To: design team
Subject: kick-off, rail-guided shuttle car for air cargo pallets

Air cargo terminals want to move loaded pallets between two stations without tying up a fork-lift. We will build them a low, powered, flat-deck car that runs on rails in a fenced lane. Plan for twelve cars a year, at a direct cost of no more than 9 million yen each.

**Load**
- One pallet, 2438 x 3175 mm, up to 6800 kg, lengthwise, on and off over either end.
- Centre of gravity up to 10 percent of length and width off the middle. The frame must bear half as much again.
- Transfer height 508 mm above the rail heads, transfer speed 0.3 m/s. A full pallet arriving at that speed must be stopped and held.
- Station conveyors drive the pallet while no more than 1.5 m of it is on the car.

**Site**
- Two JIS E 1101 22 kg rails, flush with the floor, 2240 mm between centres, heads 50.8 mm wide, with a flangeway inside each. Litter collects on them.
- Lane fittings stand up to 42 mm above the rail heads.
- Conductor bars: 200 V three-phase, 30 A, contact face 20 mm above the rail heads. Each car may draw 4.5 kW continuously.
- The floor at each station can take a cast-in anchorage for 200 kN lengthwise.

**Car**
- Within 3.7 x 2.9 m, and no more than 3.2 t, which the terminals' cranes can lift.
- Travel at 0.4 m/s or faster, fully loaded.
- People walk on the empty deck.
- Emergency stop within reach from both sides.
- Wear parts are changed in the lane, with the car on its track.
- If power fails, the car must be towable, and a fork-lift must be able to take the load off over a side.

**Design reasoning**

The pallet weighs 66.7 kN, and the frame must bear 100 kN. The car will weigh about 2.8 t, so four wheels share 9.6 t, or 23.5 kN each. With the load 10 percent off both ways, one corner takes about 33 kN. The harder case is the arrival: 6800 kg at 0.3 m/s carries 306 J. If pallet, stops and frame give 4.1 mm together, the peak is 2 x 306 / 0.0041 = 150 kN. I design for that, with 75 kN on each of two end stops.

**Moving a pallet without powering the whole deck**

Driven rollers over the full length would need chains and bearings at every row. The stations drive the first and last 1.5 m, so I need traction only in the middle. The deck gets 88 free rollers, 8 columns by 11 rows at 285 mm. They are bought stud wheels rated at 2.5 kN. If only a third of them touch, each carries 2.3 kN.

Two banks of four 200 mm rubber-tyred wheels do the pulling. The first wheels are 1.35 m from the near end, and the last 1.07 m from the far end. Rolling resistance at 3 percent is 2.0 kN. Tyres fixed slightly proud would press with whatever force the pallet's sag left them. I put each bank on a cradle that swings about a pivot 550 mm inboard, with two springs pushing up. Each spring gives 116 N/mm and is squeezed 29 mm at the top of the stroke, so a bank presses with 2 x 3.35 x 380/552 = 4.6 kN. The cradle's weight takes off an estimated 1.2 kN. At a friction of 0.5, both banks then pull 3.4 kN.

Eccentric cams with 9.5 mm throw push the cradle down. The tyres move from 15 mm under the roller plane to 4 mm above it. At mid-stroke the springs ask 5.7 kN x 9.5 mm = 54 N m of a 105 N m gearmotor. The cams stop at dead centre, so the springs do not turn them back.

Each bank has a 0.75 kW gearmotor giving 220 N m, or 2.2 kN at the tread. ANSI 50 chain leads to the first wheel and on from shaft to shaft. At the motor's 330 N m peak the first chain sees 330 / 0.0457 = 7.2 kN, against 7.5 allowed. That is thin, so the inverter's current limit is set to hold the motor to that peak.

**Stopping the pallet, and the car with it**

Folding stops need pockets in the rim, and their hinges take the blow. I use blades that sink: ten plates of 450 HB wear steel, 195 x 15.88 mm, in milled guides. The guides reach to within 33 mm of the pallet's edge, so the blade bends at 75,000 x 33 / 8,200 = 300 MPa. A 50 mm lever swinging 90 degrees moves a blade 71 mm, which puts it 13 mm under the roller plane. Three side blades need about 10 N m, and the 24 V actuator gives 33. Its brake holds the blades up or down without current.

Behind each end blade stand two S690 hangers, 15.88 mm thick, on a 19.05 mm doubler on the end member. They take the blow in their own plane. I estimate 300 MPa at their corners, which has to be confirmed with strain gauges.

The travel brake cannot hold the car. Empty, the driven axle grips with 1400 x 9.81 x 0.15 = 2.1 kN, hardly more than it takes to pull a pallet on. So the car locks to the floor: a 60 mm pin of 42CrMo4 drops 50 mm and enters a cast-in socket. At 150 kN, with the moment taken to the middle of the lower bush, it sees about 390 MPa. Two bronze bushes in guides welded between two keels carry it, so no bolt is in the path of the blow. The keels spread the force to the near end member, cross member and bulkhead. A spine and two knees pass a share on to the far cross member.

**Frame and running gear under 508 mm**

Drives and cabinets must fit under the deck to stay inside the plan size. Main beams and cross members are one box section, 101.6 x 203.2 x 6.35 mm. The cross members stand 270 mm inboard and 220 mm outboard of the axles, so the main beams bend little. With 100 kN off centre and all of it on the inner cross members, a main beam sees about 57 MPa and a cross member about 89. The main beams are S235. Cross and end members are S355, because the lock and the stops load them.

The deck plate carries only people, so 4.76 mm on bars is enough. A 12 mm plate would add some 400 kg for nothing. Its tread is embossed, which keeps the lugs clear of slots and screws.

One 2.2 kW gearmotor drives both wheels of one axle, which keeps them in step and saves a second inverter. Rolling at 1.5 percent and accelerating at 0.2 m/s² takes 3.3 kN. The motor gives 500 / 0.125 = 4.0 kN. With the load off toward the idle axle, the driven wheels still grip 5.6 kN. Gear couplings join the gearbox to the half axles, so it need not be in line with their bearings. The wheel overhangs its outer bearing by 100 mm, which puts 1.25 times the wheel load on it: 29 kN evenly loaded and 41 kN off centre, on a rating of 170. There the 60.3 mm axle bends at about 150 MPa, and at the shoulder of the 50.8 mm wheel seat at about 110, eased by a 2 mm fillet. Quenched and tempered, 42CrMo4 endures about 350 MPa in rotating bending, so it bears both even if notches and fretting double them. Sweepers clear litter ahead of the wheels.

**Making twelve a year**

At this volume and price I avoid castings and large press tools. The frame is sawn section and laser-cut plate, MIG-welded. Holes that must line up are bored, reamed or tapped after welding, and shims set the rollers and axle bearings. The small round sensors and the springs' guide rods screw into nuts welded to their plates, because a loose nut on one side would hold them one way only. Turned parts stay simple, and motors, bearings, chain and rollers are catalogue items. The tyres need a mould, which 96 a year can bear.

**Wiring, assembly, service**

Controls sit in a cabinet behind the near skirts and drives in one behind the far skirts. Each slides in under its end beam. Cables run in channels beside the main beams, under the cross members, with clamped loops to the cradles. A collector under the near cross member takes the current.

The welded, painted frame gets its axles, lock and cradles, then cabinets and cables, stops, roller bed, deck and skirts. To change a tyre, three deck panels come off, the roller carrier beside the recess slides outward, and the wheel is drawn off its shaft.

**Check against the brief**

The model that follows still lacks four things asked for below: a walkway, end stops and a lock worked out for 127 and 190 kN, rollers and carriers shown to bear their loads, and the means to unload over a side. All four hold up its release, and may add 0.2 t at most.

- Pallet and height: met. There is 3207 x 2487 mm between the stops, and the rollers are shimmed to 508 mm.
- Payload and overload: met by calculation for the main beams and cross members, at 57 MPa of 235 and 89 of 355. The roller carriers, which span 1660 mm, have yet to be worked out at 100 kN. The rollers are not shown to bear the load: 10 percent off both ways, a corner roller takes 2.1 times the mean, or 4.8 kN if only a third touch, on a rating of 2.5. Either their share is worked out from the pallet's stiffness, or they must be stronger. How evenly they share an off-centre load is then to be tested.
- Walking: missed for want of a walkway. The plate bears it: a 1 kN step bends it at about 150 MPa beside a slot. Two panels reach over the friction wheels, with a slot for each tyre, because open recesses 285 mm wide would let a foot in. But the free rollers turn underfoot, and must be stepped over. Against falls, the two middle roller columns must move apart for a walkway; how far, before a full pallet sags onto the deck, has to be worked out.
- Transfer at 0.3 m/s: met by gearing, 0.478 rev/s x 0.628 m = 0.30 m/s. Grip on oily pallets is to be tested: below a friction of 2.0 / 6.8 = 0.29 the tyres slip, and the springs must press harder.
- Arrival at 0.3 m/s: missed until the end stops are worked out at 127 kN and the lock at 190, and then to be tested. If pallet and floor are nearly rigid, I estimate 165 to 190 kN at the lock, above my 150 and too near the anchorage's 200 for an estimate. The peak must be worked out from the stiffness of stops and frame, and the stops made softer if it passes 200. The lock's pin, guides, keels and welds need the same sum at 190. The top corners of the blade guides may yield locally. With the load 10 percent off to one side, one blade may take 100 kN, and its hangers' corners 400 MPa. Both together make 190 x 100 / 150 = 127 kN and about 510 MPa there. S355 would yield at that, so hangers and guides are S690. The doublers and end members behind them take the same pull in S355, so these, the guides and all their welds must be worked out anew at 127 kN.
- Station reach: met on distance, 1.35 m of 1.5. At the near end only one tyre of each bank is under the pallet at that point, so the pull there is to be tested.
- Lane fittings: met. The track sensors, at 51 mm, clear them by 9. On the move, only the wheels, the sweepers over the rails, the collector's shoes and the plungers that feel for ramps at the lane's ends reach lower. How well the sweepers clear litter is to be tested.
- Size: met, 3286 x 2581 mm over sills and stop buttons, of 3700 x 2900.
- Mass: to be tested by weighing the first car. I aimed at 2.5 t, but the parts add up to about 2.8, and heavy plate could bring it to 3.0, against 3.2 allowed.
- Travel speed: met, 0.636 rev/s x 0.785 m = 0.5 m/s, against 0.4.
- Supply: met. Travel and transfer never run at once. Transfer draws more: load and lift motors take 9.8 A, or 3.4 kVA, and the 24 V supply about 0.5, which makes 3.9 against 4.5 kW.
- Emergency stop: met, with two buttons on each side. They sit only 280 mm above the rails, so one has to stoop; buttons at hand height therefore stand along both sides of the lane and, like its gates, cut the conductor bars.
- Service on the track: met for tyres and rollers, from above. Access to the chains and the collector's shoes is to be tested. Missed for the travel wheels: they are pressed onto their axles, so the car has to be lifted. A cure would change hubs, sills and side stops, so I ask the buyer: may wheels be changed with the car on stands? If not, all three must change before release.
- Towing: met by calculation. Controls in a window of the left skirt release the travel brake and wind up the lock. A strap would have no sure hold on the bare frame, so each end has two towing eyes of 19.05 mm S355, welded to the main beams behind 80 mm holes in the skirts. They take the hooks of a two-legged strap. A loaded car starts at 3.3 kN, and I allow 10 for a jerk, or 5 kN on each eye. With the legs 30 degrees off the track, 2.9 kN pulls each eye sideways, 97 mm beyond its beam. That bends it at 2900 x 97 / 2540 = 111 MPa, and with the straight pull it sees about 145.
- Unloading over a side: the stops can be wound down by hand once the skirt is off. But the pallet lies only 10 mm above the deck, so forks do not fit under it, and the rollers do not turn sideways. Dragged off by the fork-lift, it would tip over the edge, so this is missed. The fork-lift must hold a roller frame hooked to the car's side, onto which a winch draws the pallet. As the pallet's centre passes the outermost column, its 11 rollers may take up to 66.7 / 11 = 6.1 kN each, on a rating of 2.5, so the outermost columns need stronger rollers, or the roller frame must take the weight sooner. The pull has to be worked out, and both are then to be tested.
- Cost: not costed. It has to be priced before release. One drive axle, free rollers, shared sections and catalogue drives serve it.

design.py (build123d, millimetres) builds the pieces and their assembly, and ends with product, the parts list, where each made piece names the folder of its shop programs. Its other words: bodies: what moves as one, the first standing still; joins: how the copies of a body hold; joints: a tree, each at 0 in the pose drawn; stops: copies that meet at the end of a range; loops: pins that close a linkage; couples: gears, screws, belts and cables; followers: pushed along until they touch; rolls: how it runs on the floor; springs: their two ends; cables: drawn only; order: each copy with the way it comes from, and how far; show: about six seconds of the product at work; along: threaded on before the wire is fixed; carries: the load of its use; yearly: how many are made in a year; spec: the ratings, loads, sizes and flows of such a product; drives: what moves each axis; tools: tool points with their payload. Part 1 of 5:

FILE: design.py
"""Flat-deck shuttle car for air cargo pallets. X across, Y along the deck and the track, Z up. Heights count from the rail heads."""
import math
from collections import namedtuple

from build123d import *


# ---- Outside
WIDTH, LENGTH = 2560, 3280
PITCH = 285  # rollers, both ways
COLUMNS = [(k - 3.5) * PITCH for k in range(8)]
ROWS = [(k - 5) * PITCH for k in range(11)]
PLATE_T, DECK_T, SKIRT_T = 12.7, 4.76, 2.28

# ---- Track. It belongs to the site: two JIS E 1101 22 kg rails, flush with the floor, in a fenced lane between two stations.
# The lane's gates and its stop buttons at hand height cut the conductor bars; its reset button stands outside the fence, in sight of the whole lane.
# Nothing on the floor stands higher than 42: the bars' shrouds end at 32, the stations' lock sockets, cast in for 200 kN, at 35, and the overtravel ramps at 42
RAIL_X, RAIL_HEAD, FLANGE_PLAY, CONTACT_Z = 1120, 50.8, 3.6, 20

# ---- Running gear
WHEEL_D, WHEEL_W, WHEEL_FLANGE_H, WHEEL_FLANGE_T, AXLE_Y = 250, 80, 15, 15, 1100
WHEEL_X, AXLE_Z = RAIL_X - RAIL_HEAD / 2 - FLANGE_PLAY - WHEEL_FLANGE_T + WHEEL_W / 2, WHEEL_D / 2
AXLE_D, SEAT_D, SLIP, HUB_PLAY, WHEEL_PRESS, LEAD_IN = 60.325, 50.8, 0.03, 0.07, 0.08, 0.5
AXLE_START, COUPLING_D, COUPLING_L, COUPLING_SLEEVE, COUPLING_SCREW = 502, 82, 150, (95, 96), 57
COUPLING_X = AXLE_START - 2
WHEEL_SEAT_L, COUPLING_SEAT_L = WHEEL_W - 2, 78
WHEEL_SEAT_R, WHEEL_MOUTH = 2, 2.5  # the fillet at the wheel seat's shoulder, and the chamfer in the wheel that clears it
AXLE_L = WHEEL_X + WHEEL_W / 2 - 2 - AXLE_START
AXLE_KEY, AXLE_KEY_L, GEARBOX_KEY_L, COUPLING_KEY = (12.7, 12.7, 7.15), 56, 125, 38  # ANSI B17.1 for a 2 in bore: width, height, depth in the shaft
CENTRE_SHAFT_L = 2 * (COUPLING_X - 2)
BLOCK_H, BLOCK_L, BLOCK_W, BLOCK_BOLT, BLOCK_FOOT, BLOCK_SCREW = 69.8, 241, 70, 92, 27, 29  # 2-3/8 in roller pillow block: 29 kN on a rating of 170 kN
PAD_L, PAD_W, PAD_T, SHIM_T = 254, 76.2, 17.462, 1.52  # shims bring the blocks into line
GEARBOX_HALF, TRAVEL_MOTOR_Z, TRAVEL_BOX_X, ENCODER_X, ENCODER_D = 80, 285, 320, 500, 70
GEARBOX_BOLTS = [(y, z) for y in (-75, 75) for z in (250, 350)]
AXLE_WASHER_D, WASHER_T = 75, 6.35
AXLE_LOCK, WHEEL_LOCK = (25.4, 17, 0, 3.4), (19.5, 13, 0, 2)  # wedge-lock washers M16 and M12
BRAKE_X, BRAKE_LEVER_R, BRAKE_LEVER_DIP = 415, 150, 45  # the travel brake's hand release

# ---- Frame
BEAM_W, BEAM_H, BEAM_WALL, BEAM_R = 101.6, 203.2, 6.35, 9.5
BEAM_BOTTOM = AXLE_Z + BLOCK_H + SHIM_T + PAD_T
BEAM_Z, FRAME_TOP = BEAM_BOTTOM + BEAM_H / 2, BEAM_BOTTOM + BEAM_H
MAIN_X, AXLE_BEAM_X, CROSS_Y, END_Y = 1020, 620, 830, 1320
INSIDE_X = MAIN_X - BEAM_W / 2
BAY_L, BAY_Y = END_Y - CROSS_Y - BEAM_W, (END_Y + CROSS_Y) / 2
CABLE_HOLE_D, CABLE_HOLE_Y, GROMMET_BORE = 22, 110, 15
EYE_X, EYE_W, EYE_H, EYE_T, EYE_HOLE = 570, 110, 72, 19.05, 32  # lifting eyes, under the outer panels and inboard of the service carriers

# ---- Dock lock. Its pin bears the blow of a full pallet on two blades, 150 kN; two keels and the spine share that among the cross members
LOCK_Y, LOCK_PIN_D, LOCK_PIN_L, LOCK_PLAY, LOCK_NOSE, LOCK_STROKE = -645, 60, 214, 0.2, 10, 50
KEEL_GAP, KEEL_BOTTOM, KEEL_TOP, KEEL_HOLE_D, KEEL_HOLE_Z = 101.6, 58, 410, 60, 320
KEEL_X = (KEEL_GAP + PLATE_T) / 2
LOCK_GUIDE_L, LOCK_GUIDE_T, LOCK_GUIDE_Z, LOCK_BUSH_D, LOCK_BUSH_FLANGE = 170, 44.45, (KEEL_BOTTOM, 160), 70, (78, 4)
LOCK_Z, LOCK_PAD_HOLE, LOCK_FLANGE, LOCK_FOOT, LOCK_BOLT, LOCK_GEAR_W, LOCK_MOTOR = 292, 64, 86, 8, 34, 48, (60, 46)
LOCK_BOLTS = [(a * LOCK_BOLT, b * LOCK_BOLT) for a in (-1, 1) for b in (-1, 1)]
LOCK_ROD_D, LOCK_ROD_IN, LOCK_COLLAR, ROD_PIN_D, ROD_PIN_L = 20, 28, (385, 400), 8, 50
LOCK_SOCKET = (LOCK_ROD_D + 1, LOCK_ROD_IN + 2)

# ---- Roller bed
CARRIER_L, CARRIER_H, CARRIER_W, CARRIER_T = 2950, 63.5, 50.8, 12.7
CARRIER_SIDE = [-1, -1, 1, -1, 1, -1, 1, 1]  # on which side of its rollers each carrier stands
ROLLER_D, ROLLER_W, ROLLER_GAP, TRANSFER_Z = 80, 32, 3, 508  # standard cargo transfer height
ROLLER_Z, CARRIER_OFFSET = TRANSFER_Z - ROLLER_D / 2, ROLLER_W / 2 + ROLLER_GAP
CARRIER_BOLT, SHIM_L = 33, 60  # the shims set the rollers to one plane
BED_Z = FRAME_TOP + SHIM_T
CARRIER_BOLT_X = [x + s * (CARRIER_OFFSET + CARRIER_BOLT) for x, s in zip(COLUMNS, CARRIER_SIDE)]
CARRIER_BOLT_Y = [-END_Y, -CROSS_Y, CROSS_Y, END_Y]
BAR_L, BAR_W, BAR_T = 2300, 38.1, 11.112
BAR_Y = [y + PITCH / 2 for y in ROWS[:-1]]
SERVICE_COLUMNS, BAR_SCREW_X = (1, 6), COLUMNS[6] + CARRIER_OFFSET + CARRIER_T / 2
UNDER_DECK = BED_Z + CARRIER_H + BAR_T
DECK_Z = UNDER_DECK + DECK_T
RIB_X0, RIB_X1, RIB_BOTTOM, NOTCH_TOP = 410, 730, 405, 478

# ---- Deck
DECK_X, RECESS_X0, SEAM = 1160, 465, 1
SLOT_W, SLOT_L, SENSOR_HOLE_D = 40, 90, 14
WHEEL_PANELS = ["Right wheel panel", "Left wheel panel"]  # over the friction wheels
TYRE_SLOT, TYRE_SLOT_OUT = (86, 136), 3  # a tyre moves 6 inward as it rises; where it stands close to a roller, their slots run together
SINK_D, DECK_HOLE_D, SEAM_SCREW = 13.44, 6.6, 12.5
# columns of screws: on every bar, at the panel's ends only, on its first and last inner bar only
SCREW_X = {"centre": ([-437, 437], [-190, 190], []), "outer": ([493, 1135], [956], [717, 767])}
# from x, to x, rows of rollers, columns of screws, sensor hole along the panel
PANELS = {
    "Long centre panel": (-RECESS_X0 + SEAM, RECESS_X0 - SEAM, 4, SCREW_X["centre"], 0),
    "Short centre panel": (-RECESS_X0 + SEAM, RECESS_X0 - SEAM, 3, SCREW_X["centre"], PITCH / 2),
    "Long outer panel": (RECESS_X0 + SEAM, DECK_X, 4, SCREW_X["outer"], None),
    "Short outer panel": (RECESS_X0 + SEAM, DECK_X, 3, SCREW_X["outer"], None),
    **{name: (RECESS_X0 + SEAM, DECK_X, 4, SCREW_X["outer"], None) for name in WHEEL_PANELS},
}
TREAD_PITCH = PITCH / 6
LUG_L, LUG_W, LUG_H, LUG_ROOM = 28, 6, 0.8, 22.5

# ---- Edges. Their own frame: x outward from the edge beam's face, y along the edge
POST_W, POST_D, POST_WALL, POST_HOLE = 50.8, 34.925, 6.35, 13
EDGE_OUT = POST_D + SKIRT_T
FACE_X, FACE_Y = WIDTH / 2 - EDGE_OUT, LENGTH / 2 - EDGE_OUT
EDGE_W, EDGE_H, EDGE_WALL, EDGE_R = 50.8, 152.4, 4.762, 7
END_BEAM_W, END_BEAM_H = 76.2, 50.8  # a cabinet passes under each end beam, between the end hangers
EDGE_BOTTOM, INSIDE_Y = UNDER_DECK - EDGE_H, FACE_Y - END_BEAM_W
SIDE_RIM_W, END_RIM_W = 108, 70
FLOOR_CLEARANCE, SILL_T, SILL_OUT, SIDE_SILL_W, END_SILL_W = 56, 9.525, 40, 50.8, 76.2
SILL_TOP = FLOOR_CLEARANCE + SILL_T
POST_L, POST_Z = UNDER_DECK - SILL_TOP, (UNDER_DECK + SILL_TOP) / 2
SKIRT_H, SKIRT_SCREW, SKIRT_GAP = 426, 196, 0.5
END_POSTS, SIDE_POSTS = [417, 868, 1252], [180, 546, 900, 1520]
TAB_L, SEAM_STRAP = 25.4, (50.8, 38, 4.76)  # they stand in for the three posts before each cabinet
# from, to, columns of screws; the first and last column have a third screw at half height
SKIRTS = {
    "End skirt": (SKIRT_GAP, WIDTH / 2 - SKIRT_GAP, [POST_HOLE, END_POSTS[0] + POST_HOLE, END_POSTS[1] - POST_HOLE, END_POSTS[2] + POST_HOLE]),
    "Middle skirt": (SKIRT_GAP - SIDE_POSTS[1], SIDE_POSTS[1] - SKIRT_GAP, [POST_HOLE - SIDE_POSTS[1], -SIDE_POSTS[0] - POST_HOLE, SIDE_POSTS[0] + POST_HOLE, SIDE_POSTS[1] - POST_HOLE]),
    "Corner skirt": (SIDE_POSTS[1] + SKIRT_GAP, LENGTH / 2 - SKIRT_T - SKIRT_GAP, [SIDE_POSTS[1] + POST_HOLE, SIDE_POSTS[2] - POST_HOLE, SIDE_POSTS[3] + POST_HOLE]),
}
BUTTON_Y, BUTTON_BACK, BUTTON_H, BUTTON_WELL, BUTTON_PLATE_T, BUTTON_HOLE = 1420, 45, 43, 80, 4.76, 22.5  # IEC 60947 22 mm
TOW_X, TOW_TAIL, TOW_H, TOW_HOLE_D, TOW_HOLE_X = MAIN_X + BEAM_W / 2 + EYE_T / 2, 166, 42, 26, 8  # towing eyes, on the main beams' outer sides
SWEEPER_X, SWEEPER_L, SWEEPER_T, SWEEPER_H, SWEEPER_RAKE, SWEEPER_SCREW = 12, 90, 38.1, 44.45, 20, 22
TRACK_SENSOR_AT, TRACK_SENSOR_Z, OVERTRAVEL_AT, OVERTRAVEL_Z, SENSOR_L = (10, -620), 51, (10, -800), 36, 75
EDGE_SENSOR_AT = (-18, 510)  # it sees a pallet within 18 of the end stops
# The switch plate behind a window in the left skirt. Places on it: along the edge from its middle, and height
SWITCH_Y, SWITCH_PLATE_W, SWITCH_PLATE_TOP, SWITCH_WINDOW, SWITCH_WINDOW_Z = 723, 280, 380, (240, 170), 187
BREAKER_AT, BREAKER_BOX, HANDLE_D = (-65, 175), (120, 170, 95), 65
BREAKER_SCREWS = [(a * 48, b * 72) for a in (-1, 1) for b in (-1, 1)]
CONTROLS = {"Recovery key": (82, 180), "Pendant socket": (56, 130), "Antenna": (90, 235), "Brake handle": (26, 235), "Lock winder": (26, 180)}

# ---- Stops
END_STOPS, SIDE_STOPS = [-670, 670], [-4 * PITCH, 0, 4 * PITCH]
BLADE_L, BLADE_T, BLADE_PROUD, BLADE_TRIM, BLADE_PLAY = 195, 15.88, 68, (18, 26), 0.5
BLADE_X = BLADE_PLAY + BLADE_T / 2
RIM_SLOT = (20, 200)
LEVER_R, LEVER_SWING, NOSE_D, NECK_W, LEVER_HUB_D = 50, 90, 24, 12, 44
LEVER_REACH = LEVER_R * math.cos(math.radians(LEVER_SWING / 2))
STOP_STROKE = 2 * LEVER_R * math.sin(math.radians(LEVER_SWING / 2))
RELEASE_D, RELEASE_X, RELEASE_Z, PIN_D = 19.05, BLADE_PLAY + 0.6 - LEVER_REACH, 285, 5
WINDOW_W, WINDOW_H, BLADE_FOOT, OVERRUN = 19, NOSE_D + 0.6, 55, 1.5  # the limit switches stop a blade OVERRUN short of its screw
GUIDE_L, GUIDE_H, GUIDE_T, GUIDE_Z, LIMIT_Z, LIMIT_D = 245, 152.4, POST_D, 414, 370, 12
SIDE_HANGERS, END_HANGER_PITCH, END_HANGER_T = [-1280, -360, 360, 1280], 240, 15.88
END_HANGERS = [END_STOPS[1] + s * END_HANGER_PITCH / 2 for s in (-1, 1)]  # each land of an end blade's guide is welded to the edge of a hanger
END_BEAM_L, STOP_BEAM_L, CORNER_BEAM_X = 2 * END_HANGERS[0] - END_HANGER_T, END_HANGER_PITCH - END_HANGER_T, END_HANGERS[1] + END_HANGER_T / 2
DOUBLER_L, DOUBLER_H, DOUBLER_T, NECK_TOP, NECK_X = 300, 200, 19.05, 408, 120
SIDE_SHAFT, END_SHAFT = (-1300, 1300), (530, 890)
SIDE_ACTUATOR_Y, END_ACTUATOR_Y = SIDE_HANGERS[2] + PLATE_T / 2, CORNER_BEAM_X
HANGER_BOTTOM, HANGER_TOP = 245, 400
BUSH_D, BUSH_BORE, BUSH_FLANGE_D, BUSH_FLANGE_T = 25, 19.2, 31, 3
ACTUATOR_W, ACTUATOR_L, ACTUATOR_BOLT, ACTUATOR_PIN, ACTUATOR_MOTOR_D, ACTUATOR_TAIL = 66, 60, 25, 69, 60, 153
ACTUATOR_BOLTS = [(a * ACTUATOR_BOLT, b * ACTUATOR_BOLT) for a in (-1, 1) for b in (-1, 1)]

# ---- Drive banks. Their own frame: x outward from the centre line, y from the middle of the recess
BANK_Y = PITCH / 2
CHAIN_PITCH, TEETH, CHAIN_ROLLER_D, CHAIN_INNER, CHAIN_OUTER, TOOTH_W = 15.875, 18, 10.16, 9.53, 20.3, 8.7  # ANSI 50
SPROCKET_R = CHAIN_PITCH / 2 / math.sin(math.pi / TEETH)
WHEEL_LINKS, MOTOR_LINKS, MOTOR_ANGLE = 18, 14, 60
SHAFT_Y = [(k - 1.5) * WHEEL_LINKS * CHAIN_PITCH for k in range(4)]
TYRE_D, TYRE_W, TYRE_START, RETRACTED = 200, 56, 40, 15
CORE_D, HUB_D, HUB_L, CORE_RIB_D, CORE_RIB_W = 156, 64, 100, 164, 20
SHAFT_Z = TRANSFER_Z - RETRACTED - TYRE_D / 2
MOTOR_Y = SHAFT_Y[0] + MOTOR_LINKS * CHAIN_PITCH * math.cos(math.radians(MOTOR_ANGLE))
MOTOR_Z = SHAFT_Z - MOTOR_LINKS * CHAIN_PITCH * math.sin(math.radians(MOTOR_ANGLE))
MOTOR_D, MOTOR_PILOT_D, MOTOR_BOLT_R, MOTOR_KEY_Z, MOTOR_KEY_L, MOTOR_SCREW_X, MOTOR_BOX = 150, 70, 60, 40, 50, 553, (100, -267)
MOTOR_TAKE_UP, JACK_LUG, JACK_R, JACK_L = 8, 40, 85, 40  # the motor slides in slots, pushed by a jack screw: 2 % of its chain
RIDER_D, RIDER_L, RIDER_Y, RIDER_TAKE_UP, LINK_H = 36, 51, 188, 40, 14  # a rider is set up against each wheel chain: 1.4 % of it
RIDER_Z = SHAFT_Z - SPROCKET_R - LINK_H / 2 - RIDER_D / 2
SHAFT_D, HEAD_D, HEAD_T, BEARING_D, BEARING_W = 35, 42, 4, 72, 28  # BS2-2207
BEARING_X, SPROCKET_L, CHAIN_X = (460, 503), 51, (546, 570)
SPROCKET_X = BEARING_X[1] + BEARING_W
HUB_X = SPROCKET_X + SPROCKET_L
SHAFT_END = HUB_X + HUB_L - 1
KEY, WHEEL_KEY_L, WHEEL_KEY_X = (10, 8, 5), 125, 608  # DIN 6885
CAM_KEY, SHORT_KEY_L, LIFT_KEY_L = (6.35, 6.35, 3.5), 36, 70  # ANSI B17.1 for a 1-1/4 in bore
WHEEL_WASHER_D = 45
CARTRIDGE_D, CARTRIDGE_X, CARTRIDGE_LIP, FLANGE_D, FLANGE_T, FLANGE_BOLT_R = 86, (454, 534), 64, 120, 12, 52
CLIP_T, CLIP_GROOVE_D, CLIP_GROOVE_W = 2.5, 75, 2.65  # DIN 472, 72
WEB_X, WEB_BOTTOM, WEB_TOP, EAR_L, EAR_TOP = 517, 222, 372, 224, 468
GUARD_T, COVER_X, COVER_BOTTOM, COVER_NOTCH, COVER_SCREW = 1.52, 584, 335, 72, 70
GUARD_W, GUARD_D, GUARD_LIP, GUARD_ENDS, GUARD_SCREW = 140, 60, 20, (-105, 70), (81, -90)
ARM_Y, ARM_T, ARM_BOTTOM, PIVOT, PIVOT_HUB_R = 546, 15.88, 136, (80, 330), 35
BRACE_Z, BRACE_T, BRACE_FOOT, BRACE_HEAD = 286, 9.53, (150, 215), (45, 60)
THRUST_D, THRUST_BORE, THRUST_T, THRUST_PACK = 44, 32.2, 0.76, 4  # rings are added to each pack or left out, until the cradle fills the room between the welded bulkheads
BULKHEAD_Y, BULKHEAD_BOTTOM, BULKHEAD_TOP = 605, 70, 410
NEAR_BULKHEAD, FAR_BULKHEAD, SPINE_Z = BANK_Y - BULKHEAD_Y - PLATE_T, BANK_Y + BULKHEAD_Y + PLATE_T, 290
ROUND_D, ROUND_L = 31.75, 2 * (BULKHEAD_Y - 3)  # camshaft and pivot shaft
UNIT_BOLT, UNIT_FOOT, UNIT_SCREW = 58.5, 13, 35.5  # UCFL206-20
CAM, CAM_D, CAM_W, CAM_Y, THROW, CAM_SCREW, CAM_BORE = (630, 255), 100, 40, 504, 9.5, 8, 31.78
FOLLOWER_D, FOLLOWER_W, FOLLOWER_STUD, FOLLOWER_STUD_L, FOLLOWER_SPACER = 52, 24, 20, 40.4, 6  # CF20
FOLLOWER = (CAM[0], CAM[1] - THROW - CAM_D / 2 - FOLLOWER_D / 2)
CRADLE_SWING = 2  # the cams let the tyres rise 4 above the roller plane, of which a pallet squeezes 2 out of the rubber
LIFT_FACE, LIFT_DROP, LIFT_BOX = 45, 22, (824, -130, 203)  # the motor lies low, so that the tyres come off over it
LIFT_BOLTS = [(a * 45, b * 25) for a in (-1, 1) for b in (-1, 1)]
LIFT_SPRING = {"wire": 12.7, "outer": 88.9, "active_coils": 5, "free_length": 167, "fitted_length": 125}
SPRING_X, SPRING_Y, SPRING_BEAM_W, SPRING_BEAM_T = 460, 490, 101.6, 25.4
SEAT_FLANGE_D, SEAT_T, SPIGOT_D, SPIGOT_L, SEAT_BORE = 95, 6, 60, 14, 32
SPRING_Z = BULKHEAD_BOTTOM + SPRING_BEAM_T + SEAT_T
SHELF_Z, SHELF_HALF = SPRING_Z + LIFT_SPRING["fitted_length"] + SEAT_T, 57
ROD_L, ROD_END, ROD_PLAY = 240, 10, 15
DOG_Y, DOG_HUB_D, DOG_R, DOG_GAP, SWITCH_X = {"up": 82, "down": 108}, 52, 38, 2.5, 64

# ---- Electrics: two like cabinets, the controls at the near end and the drives at the far end. A cabinet's own frame: x across, y up, z out of its back
CABINET_W, CABINET_H, CABINET_D, CABINET_T, CABINET_END_T, CABINET_LIP, CABINET_Z = 920, 304, 170, 1.9, 4.76, 17, 263
INNER_W, INNER_H, MOUTH_Z = CABINET_W - 2 * CABINET_END_T, CABINET_H - 2 * CABINET_T, CABINET_D + CABINET_END_T
CABINET_BOLTS = [(x, y) for x in (-430, 430) for y in (10, 115)]
CHASSIS_STUDS = [(x, y) for x in (-297, 297) for y in (-135, 135)]
LID_W, LID_H = CABINET_W + 2 * CABINET_LIP, CABINET_H + 2 * CABINET_LIP
LID_SCREWS = [(x, s * (LID_H / 2 - 8)) for x in (-460, -230, 0, 230, 460) for s in (-1, 1)] + [(s * (LID_W / 2 - 8), 0) for s in (-1, 1)]
SPACER_L, CHASSIS_T, CHASSIS_W, CHASSIS_H, SEAL_T = 6, 4.76, 760, 294, 2
GASKET_T, LID_GAP, LID_SPACER_D = 4.5, 3, 7  # the foam is squeezed by a third
CHASSIS_Z = CABINET_T + SPACER_L + CHASSIS_T
ENTRY_Y, ENTRY_Z, ENTRY_PITCH, ENTRY_WINDOW, ENTRY_T = -76, 76, (20, 25), (107, 103), 8
ENTRY_SCREWS = [(a * 62, b * 58) for a in (-1, 1) for b in (-1, 1)]
# row, column and diameter of each cable in the entry plates, by end and side of the car
NEAR, FAR, LEFT, RIGHT = -1, 1, -1, 1
TO_CONTROLS = {"main": (0, 2, 16), "track": (1, 0, 5), "side stops": (1, 1, 9), "far stop": (1, 3, 9), "near button": (2, 0, 6), "overtravel": (2, 1, 6), "near stop": (2, 3, 9),
               "up": (3, 0, 5), "down": (3, 1, 5), "far button": (3, 2, 6), "end load": (4, 1, 5), "edge": (4, 3, 5)}
TO_DRIVES = {"load": (1, 1, 12), "lift": (1, 3, 10)}
FRAME_WIRE, WALL_WIRE = {"earth": (4, 0, 5)}, {"earth": (0, 0, 5)}
ENTERING = {(NEAR, LEFT): {**TO_CONTROLS, **WALL_WIRE, "link": (2, 2, 12), "Pendant socket": (1, 2, 7), "Recovery key": (3, 3, 6), "Antenna": (4, 2, 5)},
            (NEAR, RIGHT): {**TO_CONTROLS, **FRAME_WIRE, "lock": (2, 2, 8), "middle load": (3, 3, 5), "sounder": (4, 2, 5)},
            (FAR, RIGHT): {**TO_DRIVES, **WALL_WIRE, "main": (0, 2, 16), "travel": (2, 2, 14), "encoder": (4, 1, 7)},
            (FAR, LEFT): {**TO_DRIVES, **FRAME_WIRE, "link": (3, 2, 12)}}
LID_EARTH, WALL_EARTH, FRAME_EARTH, RING_T, RING_L = (-200, -92), (-370, 75), (500, 276), 0.8, 20
VENT_Y, VENT_Z, VENT_D = 84, 85, 112
VENT_SCREWS = [(a * 52.5, b * 52.5) for a in (-1, 1) for b in (-1, 1)]  # 120 mm fan
CLAMP_X, CLAMP_Z, CLAMP_SCREW, CLAMP_T = 105, 226, 22, 14
UPPER_ROW, LOWER_ROW, WIRING_Y, FOOT_T, FOOT_HOLE = 74, -72, -2, 4, 7
STEP_X, TALL_ROW, LOW_WIRING_Y = (191, -21), 15, -80  # right of STEP_X the supply and the inverters stand alone, with 70 of air above and 100 below
STRIP_X, STRIP_Y = 345, -62  # each terminal strip has 90 free toward its entry plate, and 55 toward the devices
CONTROL_BOX, DRIVE_BOX = 0, 1
# width, height, depth, places (cabinet, x, y)
DEVICES = {
    "Safety contactor": (45, 75, 78, [(CONTROL_BOX, -247, UPPER_ROW), (CONTROL_BOX, -192, UPPER_ROW)]),
    "Supply breaker": (36, 81, 72, [(CONTROL_BOX, -130, UPPER_ROW)]),
    "Safety relay": (23, 88, 115, [(CONTROL_BOX, -60, UPPER_ROW)]),
    "Reset relay": (16, 80, 75, [(CONTROL_BOX, -20, UPPER_ROW)]),
    "Control breaker": (18, 81, 72, [(CONTROL_BOX, 40, UPPER_ROW)]),
    "Controller": (182, 88, 83, [(CONTROL_BOX, -179, LOWER_ROW)]),
    "Power supply": (63, 106, 125, [(CONTROL_BOX, 238, TALL_ROW)]),
    "Travel breaker": (54, 81, 72, [(DRIVE_BOX, -243, UPPER_ROW)]),
    "Load breaker": (54, 81, 72, [(DRIVE_BOX, -185, UPPER_ROW), (DRIVE_BOX, -127, UPPER_ROW)]),
    "Lift breaker": (54, 81, 72, [(DRIVE_BOX, -69, UPPER_ROW)]),
    "Lift starter": (22.5, 100, 115, [(DRIVE_BOX, -180, LOWER_ROW), (DRIVE_BOX, -120, LOWER_ROW)]),
    "Travel inverter": (108, 104, 135.5, [(DRIVE_BOX, 54, TALL_ROW)]),
    "Load inverter": (68, 104, 132.5, [(DRIVE_BOX, 155, TALL_ROW), (DRIVE_BOX, 236, TALL_ROW)]),
    "Braking resistor": (40, 96, 26, [(DRIVE_BOX, -STRIP_X, VENT_Y)]),
    "Terminal strip": (40, 134, 110, [(box, s * STRIP_X, STRIP_Y) for box in (CONTROL_BOX, DRIVE_BOX) for s in (-1, 1)]),
}
BOARD_W, BOARD_H, BOARD_T, BOARD_AT, STANDOFF_L, STANDOFF_D = 250, 90, 2.4, (50, LOWER_ROW), 12, 4.2
BOARD_HOLES = [(x, b * (BOARD_H / 2 - 5)) for x in (5 - BOARD_W / 2, 0, BOARD_W / 2 - 5) for b in (-1, 1)]
BOARD_Z = CHASSIS_Z - CHASSIS_T + STANDOFF_L
BOARD_SUPPLY_X, BOARD_OUTPUT_X, BOARD_TERMINAL_Y = -105, [-82, -53, -24, 13, 42, 71, 100], 38
BRAKE_OUTPUT_X = [x + 10 for x in BOARD_OUTPUT_X[:-1]]  # the last output runs the dock lock, which has no brake
DUCT_L, DUCT_W, DUCT_H, DUCT_T, DUCT_Z, DUCT_X, STRAP_T = 2740, 63.5, 25.4, 2, 163, (846, 914), 12.7
COLLECTOR_X, COLLECTOR_BOLT, COLLECTOR_W, COLLECTOR_FLANGE, SOUNDER_D = -400, 75, 120, 6, 100

X, Y, Z = Vector(1, 0, 0), Vector(0, 1, 0), Vector(0, 0, 1)
ON_FACE = (Align.CENTER, Align.CENTER, Align.MIN)
CUT = Mode.SUBTRACT


# ---- Features that many pieces share
def at(origin, z=Z, x=None):
    """A place whose z points the given way; its x points up where it can."""
    z = Vector(z)
    return Location(Plane(origin, x or (X if abs(z.Z) > 0.9 else Z), z))


def box_section(w, h, wall, r):
    with BuildSketch(Plane.YZ) as section:
        RectangleRounded(w, h, r)
        RectangleRounded(w - 2 * wall, h - 2 * wall, r - wall, mode=CUT)
    return section.sketch


def channel_section(w, h, wall):
    with BuildSketch(Plane.YZ) as section:
        Rectangle(w, h, align=(Align.CENTER, Align.MIN))
        with Locations((0, wall)):
            Rectangle(w - 2 * wall, h, align=(Align.CENTER, Align.MIN), mode=CUT)
    return section.sketch


def folded_section(corners, *bends):
    """Sheet seen along its bends, from its corners; each bend is a corner and its radius."""
    with BuildSketch(Plane.XZ) as section:
        Polygon(*corners, align=None)
        for corner, r in bends:
            fillet(section.vertices().sort_by_distance((*corner, 0))[0], r)
    return section.sketch


def lipped_wall(half_length, depth, lip, t):
    """A tray's wall with its two bends and its outward lip; its outer face lies at x = 0."""
    corners = [(-3 * t, 0), (0, 0), (0, depth - t), (lip, depth - t), (lip, depth), (-t, depth), (-t, t), (-3 * t, t)]
    with BuildPart() as wall:
        extrude(folded_section(corners, ((0, 0), 2 * t), ((-t, t), t), ((0, depth - t), t), ((-t, depth), 2 * t)), half_length, both=True)
    return wall.part


def half_section(*corners):
    """A turned piece's half section, from (diameter, z) or (diameter, z, chamfer)."""
    with BuildSketch(Plane.XZ) as section:
        Polygon(*[(c[0] / 2, c[1]) for c in corners], align=None)
        for d, z, size in (c for c in corners if len(c) == 3):
            chamfer(section.vertices().sort_by_distance((d / 2, z, 0))[0], size)
    return section.sketch


def ring_section(outer, bore, z0, z1, edge=0.5):
    return half_section((bore, z0, edge), (outer, z0, edge), (outer, z1, edge), (bore, z1, edge))


def bar_section(d, length):
    """A shaft with a lead-in at each end."""
    return half_section((0, -length / 2), (d, -length / 2, LEAD_IN), (d, length / 2, LEAD_IN), (0, length / 2))


def holes(d, depth, places):
    """Holes that go in against each place's z."""
    with BuildPart() as tool:
        Cylinder(d / 2, depth, align=(Align.CENTER, Align.CENTER, Align.MAX))
    return [p * tool.part for p in places]


def key_seat(shaft_d, key, length, z):
    """A shaft's keyway, on its +x side."""
    with BuildPart() as seat:
        with BuildSketch(Plane((shaft_d / 2 - key[2], 0, z), Z, X)):
            SlotOverall(length, key[0])
        extrude(amount=key[1])
    return seat.part


def keyway_top(shaft_d, key):
    return shaft_d / 2 + key[1] - key[2] + 0.3


def hub_keyway(shaft_d, key):
    with BuildPart() as way:
        Box(keyway_top(shaft_d, key), key[0], 600, align=(Align.MIN, Align.CENTER, Align.CENTER))
    return way.part


def tread_spots(x0, x1, length, openings):
    """Middle and angle of each lug on a plate, clear of its edges and of openings (x, y, width, length)."""
    nx, ny = (int((size - 2 * LUG_ROOM) / TREAD_PITCH) + 1 for size in (x1 - x0, length))
    spots = [((x0 + x1) / 2 + (i - (nx - 1) / 2) * TREAD_PITCH, (j - (ny - 1) / 2) * TREAD_PITCH, 45 if (i + j) % 2 else -45) for i in range(nx) for j in range(ny)]
    return [(x, y, a) for x, y, a in spots if all(abs(x - u) > w / 2 + LUG_ROOM or abs(y - v) > l / 2 + LUG_ROOM for u, v, w, l in openings)]


def embossed(plate, spots):
    """The plate with a lug raised at each spot, and its pit below."""
    with BuildPart() as lug:
        with BuildSketch():
            Rectangle(LUG_L + 2 * LUG_H, LUG_W + 2 * LUG_H)
        extrude(amount=LUG_H, taper=45)
    foot, *skin = lug.faces().sort_by(Axis.Z)
    under, *faces, top = plate.faces().sort_by(Axis.Z)
    for face, z in ((under, 0), (top, DECK_T)):
        pattern = [Location((x, y, z), angle) for x, y, angle in spots]
        faces.append(Face(face.outer_wire(), [*face.inner_wires(), *(p * foot.outer_wire() for p in pattern)]))
        faces += [p * side for p in pattern for side in skin]
    return Solid(Shell(faces))


# ---- Frame: MIG-welded box sections and plates
def make_main_beam():
    with BuildPart() as beam:
        extrude(box_section(BEAM_W, BEAM_H, BEAM_WALL, BEAM_R), INSIDE_Y, both=True)
        add(holes(6, 2 * BEAM_WALL, [Pos(y, MAIN_X - CARRIER_BOLT_X[-1], BEAM_H / 2) for y in CARRIER_BOLT_Y]), mode=CUT)
    return beam.part


def cross_beam(more_taps):
    with BuildPart() as beam:
        extrude(box_section(BEAM_W, BEAM_H, BEAM_WALL, BEAM_R), INSIDE_X, both=True)
        add(holes(6, 2 * BEAM_WALL, [Pos(x, 0, BEAM_H / 2) for x in CARRIER_BOLT_X[1:-1]] + more_taps), mode=CUT)
    return beam.part


def make_cross_member():
    return cross_beam([at((COLLECTOR_X + s * COLLECTOR_BOLT, 0, -BEAM_H / 2), -Z) for s in (-1, 1)])


def make_end_member():
    return cross_beam([at((x, -BEAM_W / 2, z - BEAM_Z), -Y) for x, z in [*((x, CABINET_Z + y) for x, y in CABINET_BOLTS), FRAME_EARTH]])


def make_axle_beam():
    with BuildPart() as beam:
        extrude(box_section(BEAM_W, BEAM_H, BEAM_WALL, BEAM_R), BAY_L / 2, both=True)
        add(holes(CABLE_HOLE_D, BEAM_W, [at((AXLE_Y - BAY_Y + s * CABLE_HOLE_Y, BEAM_W / 2, TRAVEL_MOTOR_Z - BEAM_Z), Y) for s in (-1, 1)]), mode=CUT)
    return beam.part


def make_bearing_pad():
    with BuildPart() as pad:
        Box(PAD_L, PAD_W, PAD_T)
        with GridLocations(2 * BLOCK_BOLT, 0, 2, 1):
            Hole(8)
    return pad.part


def make_keel():
    """x along the car. It ties the near bulkhead to the near cross member, and runs on under it to the end member."""
    front, back, tail = BEAM_W / 2 - CROSS_Y, -BEAM_W / 2 - CROSS_Y, BEAM_W / 2 - END_Y
    with BuildPart() as keel:
        with BuildSketch():
            Polygon((NEAR_BULKHEAD, KEEL_BOTTOM), (NEAR_BULKHEAD, KEEL_TOP), (front, KEEL_TOP), (front, BEAM_BOTTOM), (back, BEAM_BOTTOM), (back, KEEL_TOP),
                    (tail, KEEL_TOP), (tail, BEAM_BOTTOM), (back, KEEL_BOTTOM), align=None)
            with Locations((LOCK_Y + LOCK_MOTOR[0], KEEL_HOLE_Z), (BAR_Y[1], KEEL_HOLE_Z)):
                Circle(KEEL_HOLE_D / 2, mode=CUT)
        extrude(amount=PLATE_T / 2, both=True)
    return keel.part


def make_spine():
    """It ties the bulkheads together between the cradles' pivots."""
    with BuildPart() as beam:
        extrude(box_section(EDGE_W, EDGE_H, EDGE_WALL, EDGE_R), BULKHEAD_Y, both=True)
        add(holes(6, 2 * EDGE_WALL, [at((0, 0, -EDGE_H / 2), -Z)]), mode=CUT)  # vent
    return beam.part


def make_knee():
    """x along the car. It ties the far bulkhead to the side and the underside of the far cross member."""
    front, back = CROSS_Y - BEAM_W / 2, CROSS_Y + BEAM_W / 2 - BEAM_R
    with BuildPart() as knee:
        with BuildSketch():
            Polygon((FAR_BULKHEAD, BULKHEAD_BOTTOM + 10), (front, BULKHEAD_BOTTOM + 10), (back, BEAM_BOTTOM - 20), (back, BEAM_BOTTOM), (front, BEAM_BOTTOM), (front, KEEL_TOP), (FAR_BULKHEAD, KEEL_TOP), align=None)
        extrude(amount=PLATE_T / 2, both=True)
    return knee.part


def make_lock_guide():
    with BuildPart() as guide:
        Box(LOCK_GUIDE_L, KEEL_GAP, LOCK_GUIDE_T, align=ON_FACE)
        with Locations((0, 0, LOCK_GUIDE_T)):
            CounterSinkHole(LOCK_BUSH_D / 2, LOCK_BUSH_D / 2 + 1, counter_sink_angle=90)
    return guide.part


def make_lock_bush():
    """z counts from under the flange. It is greased."""
    seat, long, (flange_d, flange_t) = LOCK_BUSH_D + 0.08, LOCK_GUIDE_T - 0.45, LOCK_BUSH_FLANGE
    with BuildPart() as bush:
        revolve(half_section((LOCK_PIN_D, -flange_t, 1), (flange_d, -flange_t, 0.5), (flange_d, 0), (seat, 0), (seat, long, 1), (LOCK_PIN_D, long, 0.5)))
    return bush.part


def make_lock_pad():
    """The pin comes out through it, with its actuator."""
    with BuildPart() as pad:
        Box(KEEL_GAP, LOCK_GUIDE_L, PLATE_T)
        Hole(LOCK_PAD_HOLE / 2)
        with Locations(*LOCK_BOLTS):
            Hole(4)
    return pad.part


def make_dock_lock_pin():
    """z counts from its nose. The actuator's rod has play in its socket, so that it takes no side load."""
    d, socket, floor = LOCK_PIN_D - LOCK_PLAY, LOCK_SOCKET[0], LOCK_PIN_L - LOCK_SOCKET[1]
    with BuildPart() as pin:
        revolve(half_section((0, 0), (d - LOCK_NOSE, 0), (d, LOCK_NOSE), (d, LOCK_PIN_L, 1), (socket, LOCK_PIN_L), (socket, floor), (0, floor)))
        with Locations(at((0, 0, LOCK_PIN_L - LOCK_ROD_IN / 2), Y)):
            Hole(ROD_PIN_D / 2)
    return pin.part


def make_lifting_eye():
    with BuildPart() as eye:
        with BuildSketch() as outline:
            Trapezoid(EYE_W, EYE_H, 75, align=(Align.CENTER, Align.MIN))
            fillet(outline.vertices().group_by(Axis.Y)[-1], 30)
            with Locations((0, EYE_H / 2)):
                Circle(EYE_HOLE / 2, mode=CUT)
        extrude(amount=EYE_T / 2, both=True)
    return eye.part


def make_towing_eye():
    """x outward from the edge beam's face. Its tail lies on a main beam, low enough for the end release shaft to slide in over it."""
    root, nose = RELEASE_X + RELEASE_D / 2 + 6, POST_D - 2
    tail_top, top = RELEASE_Z - RELEASE_D / 2 - 5, POST_Z + 32
    with BuildPart() as eye:
        with BuildSketch() as outline:
            Polygon((-TOW_TAIL, tail_top - TOW_H), (nose, tail_top - TOW_H), (nose, top), (root, top), (root, tail_top), (-TOW_TAIL, tail_top), align=None)
            fillet(outline.vertices(), 5)
            with Locations((TOW_HOLE_X, POST_Z)):
                Circle(TOW_HOLE_D / 2, mode=CUT)
        extrude(amount=EYE_T / 2, both=True)
    return eye.part


def make_gearbox_mount():
    with BuildPart() as mount:
        with BuildSketch():
            with Locations((BAY_Y - AXLE_Y, 305)):
                Rectangle(BAY_L, 160)
            with Locations(*GEARBOX_BOLTS):
                Circle(8, mode=CUT)
        extrude(amount=PLATE_T / 2, both=True)
    return mount.part


def make_bulkhead():
    with BuildPart() as plate:
        with BuildSketch():
            half = [(600, BULKHEAD_BOTTOM), (790, BEAM_BOTTOM + 10), (INSIDE_X, BEAM_BOTTOM + 10), (INSIDE_X, BULKHEAD_TOP)]
            Polygon(*half, *[(-x, z) for x, z in half[::-1]], align=None)
            with Locations((-205, 180), (205, 180)):
                RectangleRounded(250, 110, 15, mode=CUT)
            with Locations((-270, 320), (270, 320)):
                RectangleRounded(240, 80, 30, mode=CUT)
        extrude(amount=PLATE_T / 2, both=True)
        bolts = [(PIVOT[0], PIVOT[1] + s * UNIT_BOLT) for s in (-1, 1)] + [(CAM[0] + s * UNIT_BOLT, CAM[1]) for s in (-1, 1)]
        with Locations(*[(s * x, z) for x, z in bolts for s in (-1, 1)]):
            Hole(6)
        with Locations(*[(s * CLAMP_X, CLAMP_Z + CLAMP_SCREW) for s in (-1, 1)]):
            Hole(3)
    return plate.part


def make_spring_beam():
    with BuildPart() as beam:
        Box(2 * BULKHEAD_Y, SPRING_BEAM_W, SPRING_BEAM_T)
        with GridLocations(2 * SPRING_Y, 0, 2, 1):
            Hole(8)
    return beam.part


def make_lift_mount():
    with BuildPart() as mount:
        with BuildSketch():
            Polygon((-60, -42), (INSIDE_X - CAM[0], -32), (INSIDE_X - CAM[0], 42), (-60, 42), align=None)
            with Locations((0, 40)):
                SlotCenterToCenter(80, ROUND_D + 6, 90, mode=CUT)
            with Locations(*LIFT_BOLTS):
                Circle(5.5, mode=CUT)
        extrude(amount=PLATE_T / 2, both=True)
    return mount.part


def make_switch_bracket():
    foot = LIFT_FACE + PLATE_T
    with BuildPart() as bracket:
        with BuildSketch() as outline:
            with Locations((foot, 0)):
                Rectangle(DOG_Y["down"] + 20 - foot, 40, align=(Align.MIN, Align.CENTER))
            fillet(outline.vertices().group_by(Axis.X)[-1], 6)
        extrude(amount=PLATE_T / 2, both=True)
        with Locations(*[(y, 0) for y in DOG_Y.values()]):
            Hole(6)
    return bracket.part


def make_duct():
    with BuildPart() as duct:
        extrude(channel_section(DUCT_W, DUCT_H, DUCT_T), DUCT_L / 2, both=True)
    return duct.part


def make_duct_strap():
    inside = DUCT_X[1] - DUCT_X[0] + DUCT_W + 8
    with BuildPart() as strap:
        with BuildSketch() as outline:
            with Locations((0, -16)):
                Rectangle(inside + 36, BEAM_BOTTOM - DUCT_Z + 16, align=(Align.CENTER, Align.MIN))
            Rectangle(inside, BEAM_H, align=(Align.CENTER, Align.MIN), mode=CUT)
            fillet(outline.vertices().group_by(Axis.Y)[0], 10)
        extrude(amount=STRAP_T / 2, both=True)
    return strap.part


def hanger(t, *corners, root=None):
    """Carries a bush of the release shaft; its outline is rounded at the root."""
    with BuildPart() as plate:
        with BuildSketch() as outline:
            Polygon(*corners, align=None)
            if root:
                fillet(outline.vertices().sort_by_distance((*root, 0))[0], 30)
            with Locations((RELEASE_X, RELEASE_Z)):
                Circle(BUSH_D / 2, mode=CUT)
                with Locations(*ACTUATOR_BOLTS):
                    Circle(3.3, mode=CUT)
        extrude(amount=t / 2, both=True)
    return plate.part


def make_side_hanger():
    back, nose = MAIN_X + BEAM_W / 2 - FACE_X, 5
    return hanger(PLATE_T, (back, HANGER_BOTTOM), (nose, HANGER_BOTTOM), (nose, EDGE_BOTTOM), (-EDGE_W, EDGE_BOTTOM), (-EDGE_W, HANGER_TOP), (back, HANGER_TOP))


def make_end_hanger():
    """It stands between the edge's beams up to the deck, and takes the blade's load in its own plane; its neck passes under the carriers."""
    back, root = END_Y + BEAM_W / 2 + DOUBLER_T - FACE_Y, (-NECK_X, NECK_TOP)
    return hanger(END_HANGER_T, (back, HANGER_BOTTOM), (0, HANGER_BOTTOM), (0, UNDER_DECK), (-END_BEAM_W - 8, UNDER_DECK), root, (back, NECK_TOP), root=root)


def make_doubler():
    """Welded all round, it spreads the pull of two end hangers along both corners of the end member."""
    with BuildPart() as plate:
        with BuildSketch():
            RectangleRounded(DOUBLER_L, DOUBLER_H, 10)
        extrude(amount=DOUBLER_T)
    return plate.part


def make_side_beam():
    with BuildPart() as beam:
        extrude(box_section(EDGE_W, EDGE_H, EDGE_WALL, EDGE_R), INSIDE_Y, both=True)
        add(holes(6, 2 * EDGE_WALL, [at((0, 0, -EDGE_H / 2), -Z)]), mode=CUT)  # vent
    return beam.part


def on_end_beam(x, out=ROWS[-1] + PITCH / 2 - SEAM_SCREW - FACE_Y):
    """A place on a beam of the end edge, in the line of the deck screws unless it lies further out."""
    return Pos(x, -out - END_BEAM_W / 2)


END_SCREW_X = sorted({s * x for group in ("centre", "outer") for column in SCREW_X[group][:2] for x in column for s in (-1, 1)})


def make_end_beam():
    """Its top is tapped for the deck panels, and its underside for an edge sensor."""
    sensor = on_end_beam(*EDGE_SENSOR_AT[::-1])
    with BuildPart() as beam:
        extrude(box_section(END_BEAM_W, END_BEAM_H, EDGE_WALL, EDGE_R), END_BEAM_L / 2, both=True)
        add(holes(6, 2 * EDGE_WALL, [on_end_beam(x) * Pos(0, 0, END_BEAM_H / 2) for x in END_SCREW_X if abs(x) < END_BEAM_L / 2]), mode=CUT)
        add(holes(13, 2 * EDGE_WALL, [sensor * Pos(0, 0, END_BEAM_H / 2)]) + holes(12, 2 * EDGE_WALL, [sensor * at((0, 0, -END_BEAM_H / 2), -Z)]), mode=CUT)
    return beam.part


def make_stop_beam():
    """Between two end hangers; the blade slides on its outer wall."""
    with BuildPart() as beam:
        extrude(box_section(END_BEAM_W, EDGE_H, EDGE_WALL, EDGE_R), STOP_BEAM_L / 2, both=True)
        add(holes(6, 2 * EDGE_WALL, [at((0, 0, -EDGE_H / 2), -Z)]), mode=CUT)  # vent
    return beam.part


def make_corner_beam():
    """x counts from the car's centre line. Top and bottom are tapped alike, so that it serves left and right."""
    with BuildPart() as beam:
        extrude(Pos(CORNER_BEAM_X, 0) * box_section(END_BEAM_W, EDGE_H, EDGE_WALL, EDGE_R), FACE_X - CORNER_BEAM_X)
        add(holes(6, 2 * EDGE_WALL, [on_end_beam(x) * at((0, 0, s * EDGE_H / 2), s * Z) for x in END_SCREW_X if x > CORNER_BEAM_X for s in (-1, 1)]), mode=CUT)
    return beam.part


def make_post():
    with BuildPart() as post:
        extrude(channel_section(POST_W, POST_D, POST_WALL), POST_L / 2, both=True)
        with GridLocations(SKIRT_SCREW, 2 * POST_HOLE, 3, 2):
            Hole(3)
    return post.part


def make_skirt_tab():
    """A stub of post; its foot lies at x = 0."""
    with BuildPart() as tab:
        extrude(channel_section(POST_W, POST_D, POST_WALL), TAB_L)
        with Locations((POST_L / 2 - SKIRT_SCREW, 0)), GridLocations(0, 2 * POST_HOLE, 1, 2):
            Hole(3)
    return tab.part


def make_seam_strap():
    with BuildPart() as strap:
        with BuildSketch():
            RectangleRounded(*SEAM_STRAP[:2], 4)
        extrude(amount=-SEAM_STRAP[2])
        with GridLocations(2 * POST_HOLE, 0, 2, 1):
            Hole(3)
    return strap.part


def make_side_sill():
    middle = SILL_OUT - SIDE_SILL_W / 2
    with BuildPart() as sill:
        Box(2 * (FACE_Y + SILL_OUT - END_SILL_W), SIDE_SILL_W, SILL_T)
        with Locations(*[(y, middle - x) for x, y in (TRACK_SENSOR_AT, OVERTRAVEL_AT)]):
            Hole(6)
    return sill.part


def make_end_sill():
    middle = SILL_OUT - END_SILL_W / 2
    with BuildPart() as sill:
        Box(2 * (FACE_X + SILL_OUT), END_SILL_W, SILL_T)
        with Locations(*[(s * RAIL_X, middle - SWEEPER_X) for s in (-1, 1)]), GridLocations(2 * SWEEPER_SCREW, 0, 2, 1):
            Hole(5.5)
    return sill.part


def make_rail_sweeper():
    """It pushes litter off the rail before a wheel; its nose lies toward -y."""
    rake = SWEEPER_T / 2 * math.tan(math.radians(SWEEPER_RAKE))
    with BuildPart() as block:
        with BuildSketch():
            half = [(SWEEPER_L / 2 - rake, -SWEEPER_T / 2), (SWEEPER_L / 2 + rake, SWEEPER_T / 2)]
            Polygon(*half, *[(-x, y) for x, y in half[::-1]], align=None)
        extrude(amount=SWEEPER_H / 2, both=True)
        add(holes(10, 24, [Pos(s * SWEEPER_SCREW, 0, SWEEPER_H / 2) for s in (-1, 1)]), mode=CUT)
    return block.part


def make_button_plate():
    with BuildPart() as plate:
        with BuildSketch():
            with Locations((0, 26)):
                RectangleRounded(BUTTON_WELL + 16, 148, 6)
            Circle(BUTTON_HOLE / 2, mode=CUT)
        extrude(amount=BUTTON_PLATE_T)
    return plate.part


def make_switch_plate():
    with BuildPart() as plate:
        with BuildSketch():
            with Locations((0, SILL_TOP)):
                Rectangle(SWITCH_PLATE_W, SWITCH_PLATE_TOP - SILL_TOP, align=(Align.CENTER, Align.MIN))
            with Locations(BREAKER_AT):
                Circle(HANDLE_D / 2 + 0.5, mode=CUT)
                with Locations(*BREAKER_SCREWS):
                    Circle(3.3, mode=CUT)
            with Locations(*CONTROLS.values()):
                Circle(BUTTON_HOLE / 2, mode=CUT)
        extrude(amount=BUTTON_PLATE_T)
    return plate.part


# ---- Deck, rim and skirts
RIMS = {"Side rim": (SIDE_RIM_W, LENGTH, SIDE_STOPS, []), "End rim": (END_RIM_W, WIDTH - 2 * SIDE_RIM_W, END_STOPS, [EDGE_SENSOR_AT])}


def rim_layout(name):
    """From x, to x, length, slots, screw holes, plain holes."""
    width, length, stops, sensors = RIMS[name]
    return EDGE_OUT - width, EDGE_OUT, length, [(BLADE_X, y, *RIM_SLOT) for y in stops], [], sensors

def panel_layout(name):
    x0, x1, rows, (on_all, at_ends, on_first), sensor_y = PANELS[name]
    slots = [(x, (k - (rows - 1) / 2) * PITCH, SLOT_W, SLOT_L) for x in COLUMNS if x0 < x < x1 for k in range(rows)]
    if name in WHEEL_PANELS:  # every other wheel is turned round
        n, middle, offset = WHEEL_PANELS.index(name), HUB_X + HUB_L / 2 + TYRE_SLOT_OUT, TYRE_START + TYRE_W / 2 - HUB_L / 2
        slots += [(middle + (-1) ** (k + n) * offset, y, *TYRE_SLOT) for k, y in enumerate(SHAFT_Y)]
    bars, ends = [(k - rows / 2) * PITCH for k in range(1, rows)], [s * (rows * PITCH / 2 - SEAM_SCREW) for s in (-1, 1)]
    screws = [(x, y) for columns, lines in ((on_all, bars + ends), (at_ends, ends), (on_first, (bars[0], bars[-1]))) for x in columns for y in lines]
    return x0, x1, rows * PITCH - 2 * SEAM, slots, screws, [] if sensor_y is None else [(0, sensor_y)]


def lugs_of(x0, x1, length, slots, screws, plain):
    return tread_spots(x0, x1, length, slots + [(x, y, SENSOR_HOLE_D + 8, SENSOR_HOLE_D + 8) for x, y in screws + plain])


def tread_plate(layout):
    x0, x1, length, slots, screws, plain = layout
    with BuildPart() as plate:
        with BuildSketch():
            with Locations(((x0 + x1) / 2, 0)):
                Rectangle(x1 - x0, length)
            for x, y, w, l in slots:
                with Locations((x, y)):
                    Rectangle(w, l, mode=CUT)
            for spot in plain:
                with Locations(spot):
                    Circle(SENSOR_HOLE_D / 2, mode=CUT)
        extrude(amount=DECK_T)
        for x, y in screws:
            with Locations((x, y, DECK_T)):
                CounterSinkHole(DECK_HOLE_D / 2, SINK_D / 2, counter_sink_angle=90)
    return embossed(plate.part, lugs_of(*layout))


def make_side_rim():
    return tread_plate(rim_layout("Side rim"))


def make_end_rim():
    return tread_plate(rim_layout("End rim"))


def make_long_centre_panel():
    return tread_plate(panel_layout("Long centre panel"))


def make_short_centre_panel():
    return tread_plate(panel_layout("Short centre panel"))


def make_long_outer_panel():
    return tread_plate(panel_layout("Long outer panel"))


def make_short_outer_panel():
    return tread_plate(panel_layout("Short outer panel"))


def make_right_wheel_panel():
    return tread_plate(panel_layout("Right wheel panel"))


def make_left_wheel_panel():
    return tread_plate(panel_layout("Left wheel panel"))


def skirt_holes(name):
    columns = SKIRTS[name][2]
    return [(y, s * SKIRT_SCREW) for y in columns for s in (-1, 1)] + [(columns[0], 0), (columns[-1], 0)]


def skirt(name, wells=(), window=False):
    start, end, _ = SKIRTS[name]
    with BuildPart() as sheet:
        with BuildSketch():
            with Locations(((start + end) / 2, 0)):
                RectangleRounded(end - start, SKIRT_H, 2)
            with Locations(*skirt_holes(name)):
                Circle(3.5, mode=CUT)
            for y in wells:
                with Locations((y, 0)):
                    Circle(BUTTON_WELL / 2, mode=CUT)  # a stop button stands proud of it, or a towing hook reaches in
            if window:
                with Locations((SWITCH_Y, SWITCH_WINDOW_Z - POST_Z)):
                    RectangleRounded(*SWITCH_WINDOW, 10, mode=CUT)
        extrude(amount=SKIRT_T / 2, both=True)
    return sheet.part


def make_end_skirt():
    return skirt("End skirt", [TOW_X])


def make_middle_skirt():
    return skirt("Middle skirt")


def make_corner_skirt():
    return skirt("Corner skirt", [BUTTON_Y])


def make_switch_skirt():
    return skirt("Corner skirt", [BUTTON_Y], window=True)


# ---- Roller bed
def make_carrier():
    with BuildPart() as angle:
        with BuildSketch(Plane.YZ):
            Polygon((0, 0), (CARRIER_W, 0), (CARRIER_W, CARRIER_T), (CARRIER_T, CARRIER_T), (CARRIER_T, CARRIER_H), (0, CARRIER_H), align=None)
        extrude(amount=CARRIER_L / 2, both=True)
        add(holes(12, CARRIER_T, [at((y, 0, ROLLER_Z - BED_Z), -Y) for y in ROWS]), mode=CUT)
        with Locations(*[(y, CARRIER_BOLT) for y in CARRIER_BOLT_Y]):
            Hole(4.5)
    return angle.part


def make_service_carrier():
    """Screwed to the deck bars. With the three panels over it off, it slides 110 outward with its rollers, and the friction wheels come off through the recess."""
    with BuildPart() as angle:
        add(make_carrier())
        add(holes(6, 16, [Pos(y, CARRIER_T / 2, CARRIER_H) for y in BAR_Y]), mode=CUT)
    return angle.part


def make_shim():
    with BuildPart() as shim:
        with BuildSketch():
            with Locations((0, CARRIER_W / 2)):
                RectangleRounded(SHIM_L, CARRIER_W, 2)
            with Locations((0, CARRIER_W)):
                SlotCenterToCenter(2 * (CARRIER_W - CARRIER_BOLT), 9, 90, mode=CUT)
        extrude(amount=SHIM_T)
    return shim.part


def make_deck_bar():
    """One pattern of holes serves under a panel and under a seam."""
    inner = {(s * x, 0) for on_all, _, on_first in SCREW_X.values() for x in on_all + on_first for s in (-1, 1)}
    seam = {(s * x, t * SEAM_SCREW) for on_all, at_ends, _ in SCREW_X.values() for x in on_all + at_ends for s in (-1, 1) for t in (-1, 1)}
    with BuildPart() as bar:
        Box(BAR_L, BAR_W, BAR_T)
        with Locations(*sorted(inner | seam)):
            Hole(3)
        Hole(6)
        with Locations(*[(s * BAR_SCREW_X, 0, BAR_T / 2) for s in (-1, 1)]):
            CounterSinkHole(DECK_HOLE_D / 2, SINK_D / 2, counter_sink_angle=90)
    return bar.part


def rib(chain_x):
    with BuildPart() as plate:
        with BuildSketch() as outline:
            Polygon((RIB_X0, RIB_BOTTOM), (RIB_X1, RIB_BOTTOM), (RIB_X1, UNDER_DECK), (RIB_X0, UNDER_DECK), align=None)
            with Locations((chain_x - 3.5, NOTCH_TOP)):
                Rectangle(CHAIN_OUTER + 14, 100, align=(Align.CENTER, Align.MAX), mode=CUT)
            fillet(outline.vertices().group_by(Axis.Y)[1], 3)
        extrude(amount=DECK_T / 2, both=True)
    return plate.part


def make_odd_rib():
    return rib(CHAIN_X[0])


def make_even_rib():
    return rib(CHAIN_X[1])


# ---- Stops
def make_stop_blade():
    half, top = BLADE_L / 2, DECK_Z + BLADE_PROUD
    with BuildPart() as blade:
        with BuildSketch() as outline:
            side = [(half - BLADE_FOOT, RELEASE_Z), (half, RELEASE_Z + BLADE_FOOT), (half, top - BLADE_TRIM[1]), (half - BLADE_TRIM[0], top)]
            Polygon(*side, *[(-x, z) for x, z in side[::-1]], align=None)
            fillet([v for v in outline.vertices() if v.Y > DECK_Z], 16)
            with Locations((0, RELEASE_Z + STOP_STROKE / 2)):
                RectangleRounded(WINDOW_W, WINDOW_H, 1.5, mode=CUT)
            with Locations((0, LIMIT_Z + STOP_STROKE / 2)):
                SlotCenterToCenter(STOP_STROKE + 2 * OVERRUN - 2, LIMIT_D + 2, 90, mode=CUT)
        extrude(amount=BLADE_T / 2, both=True)
    return blade.part
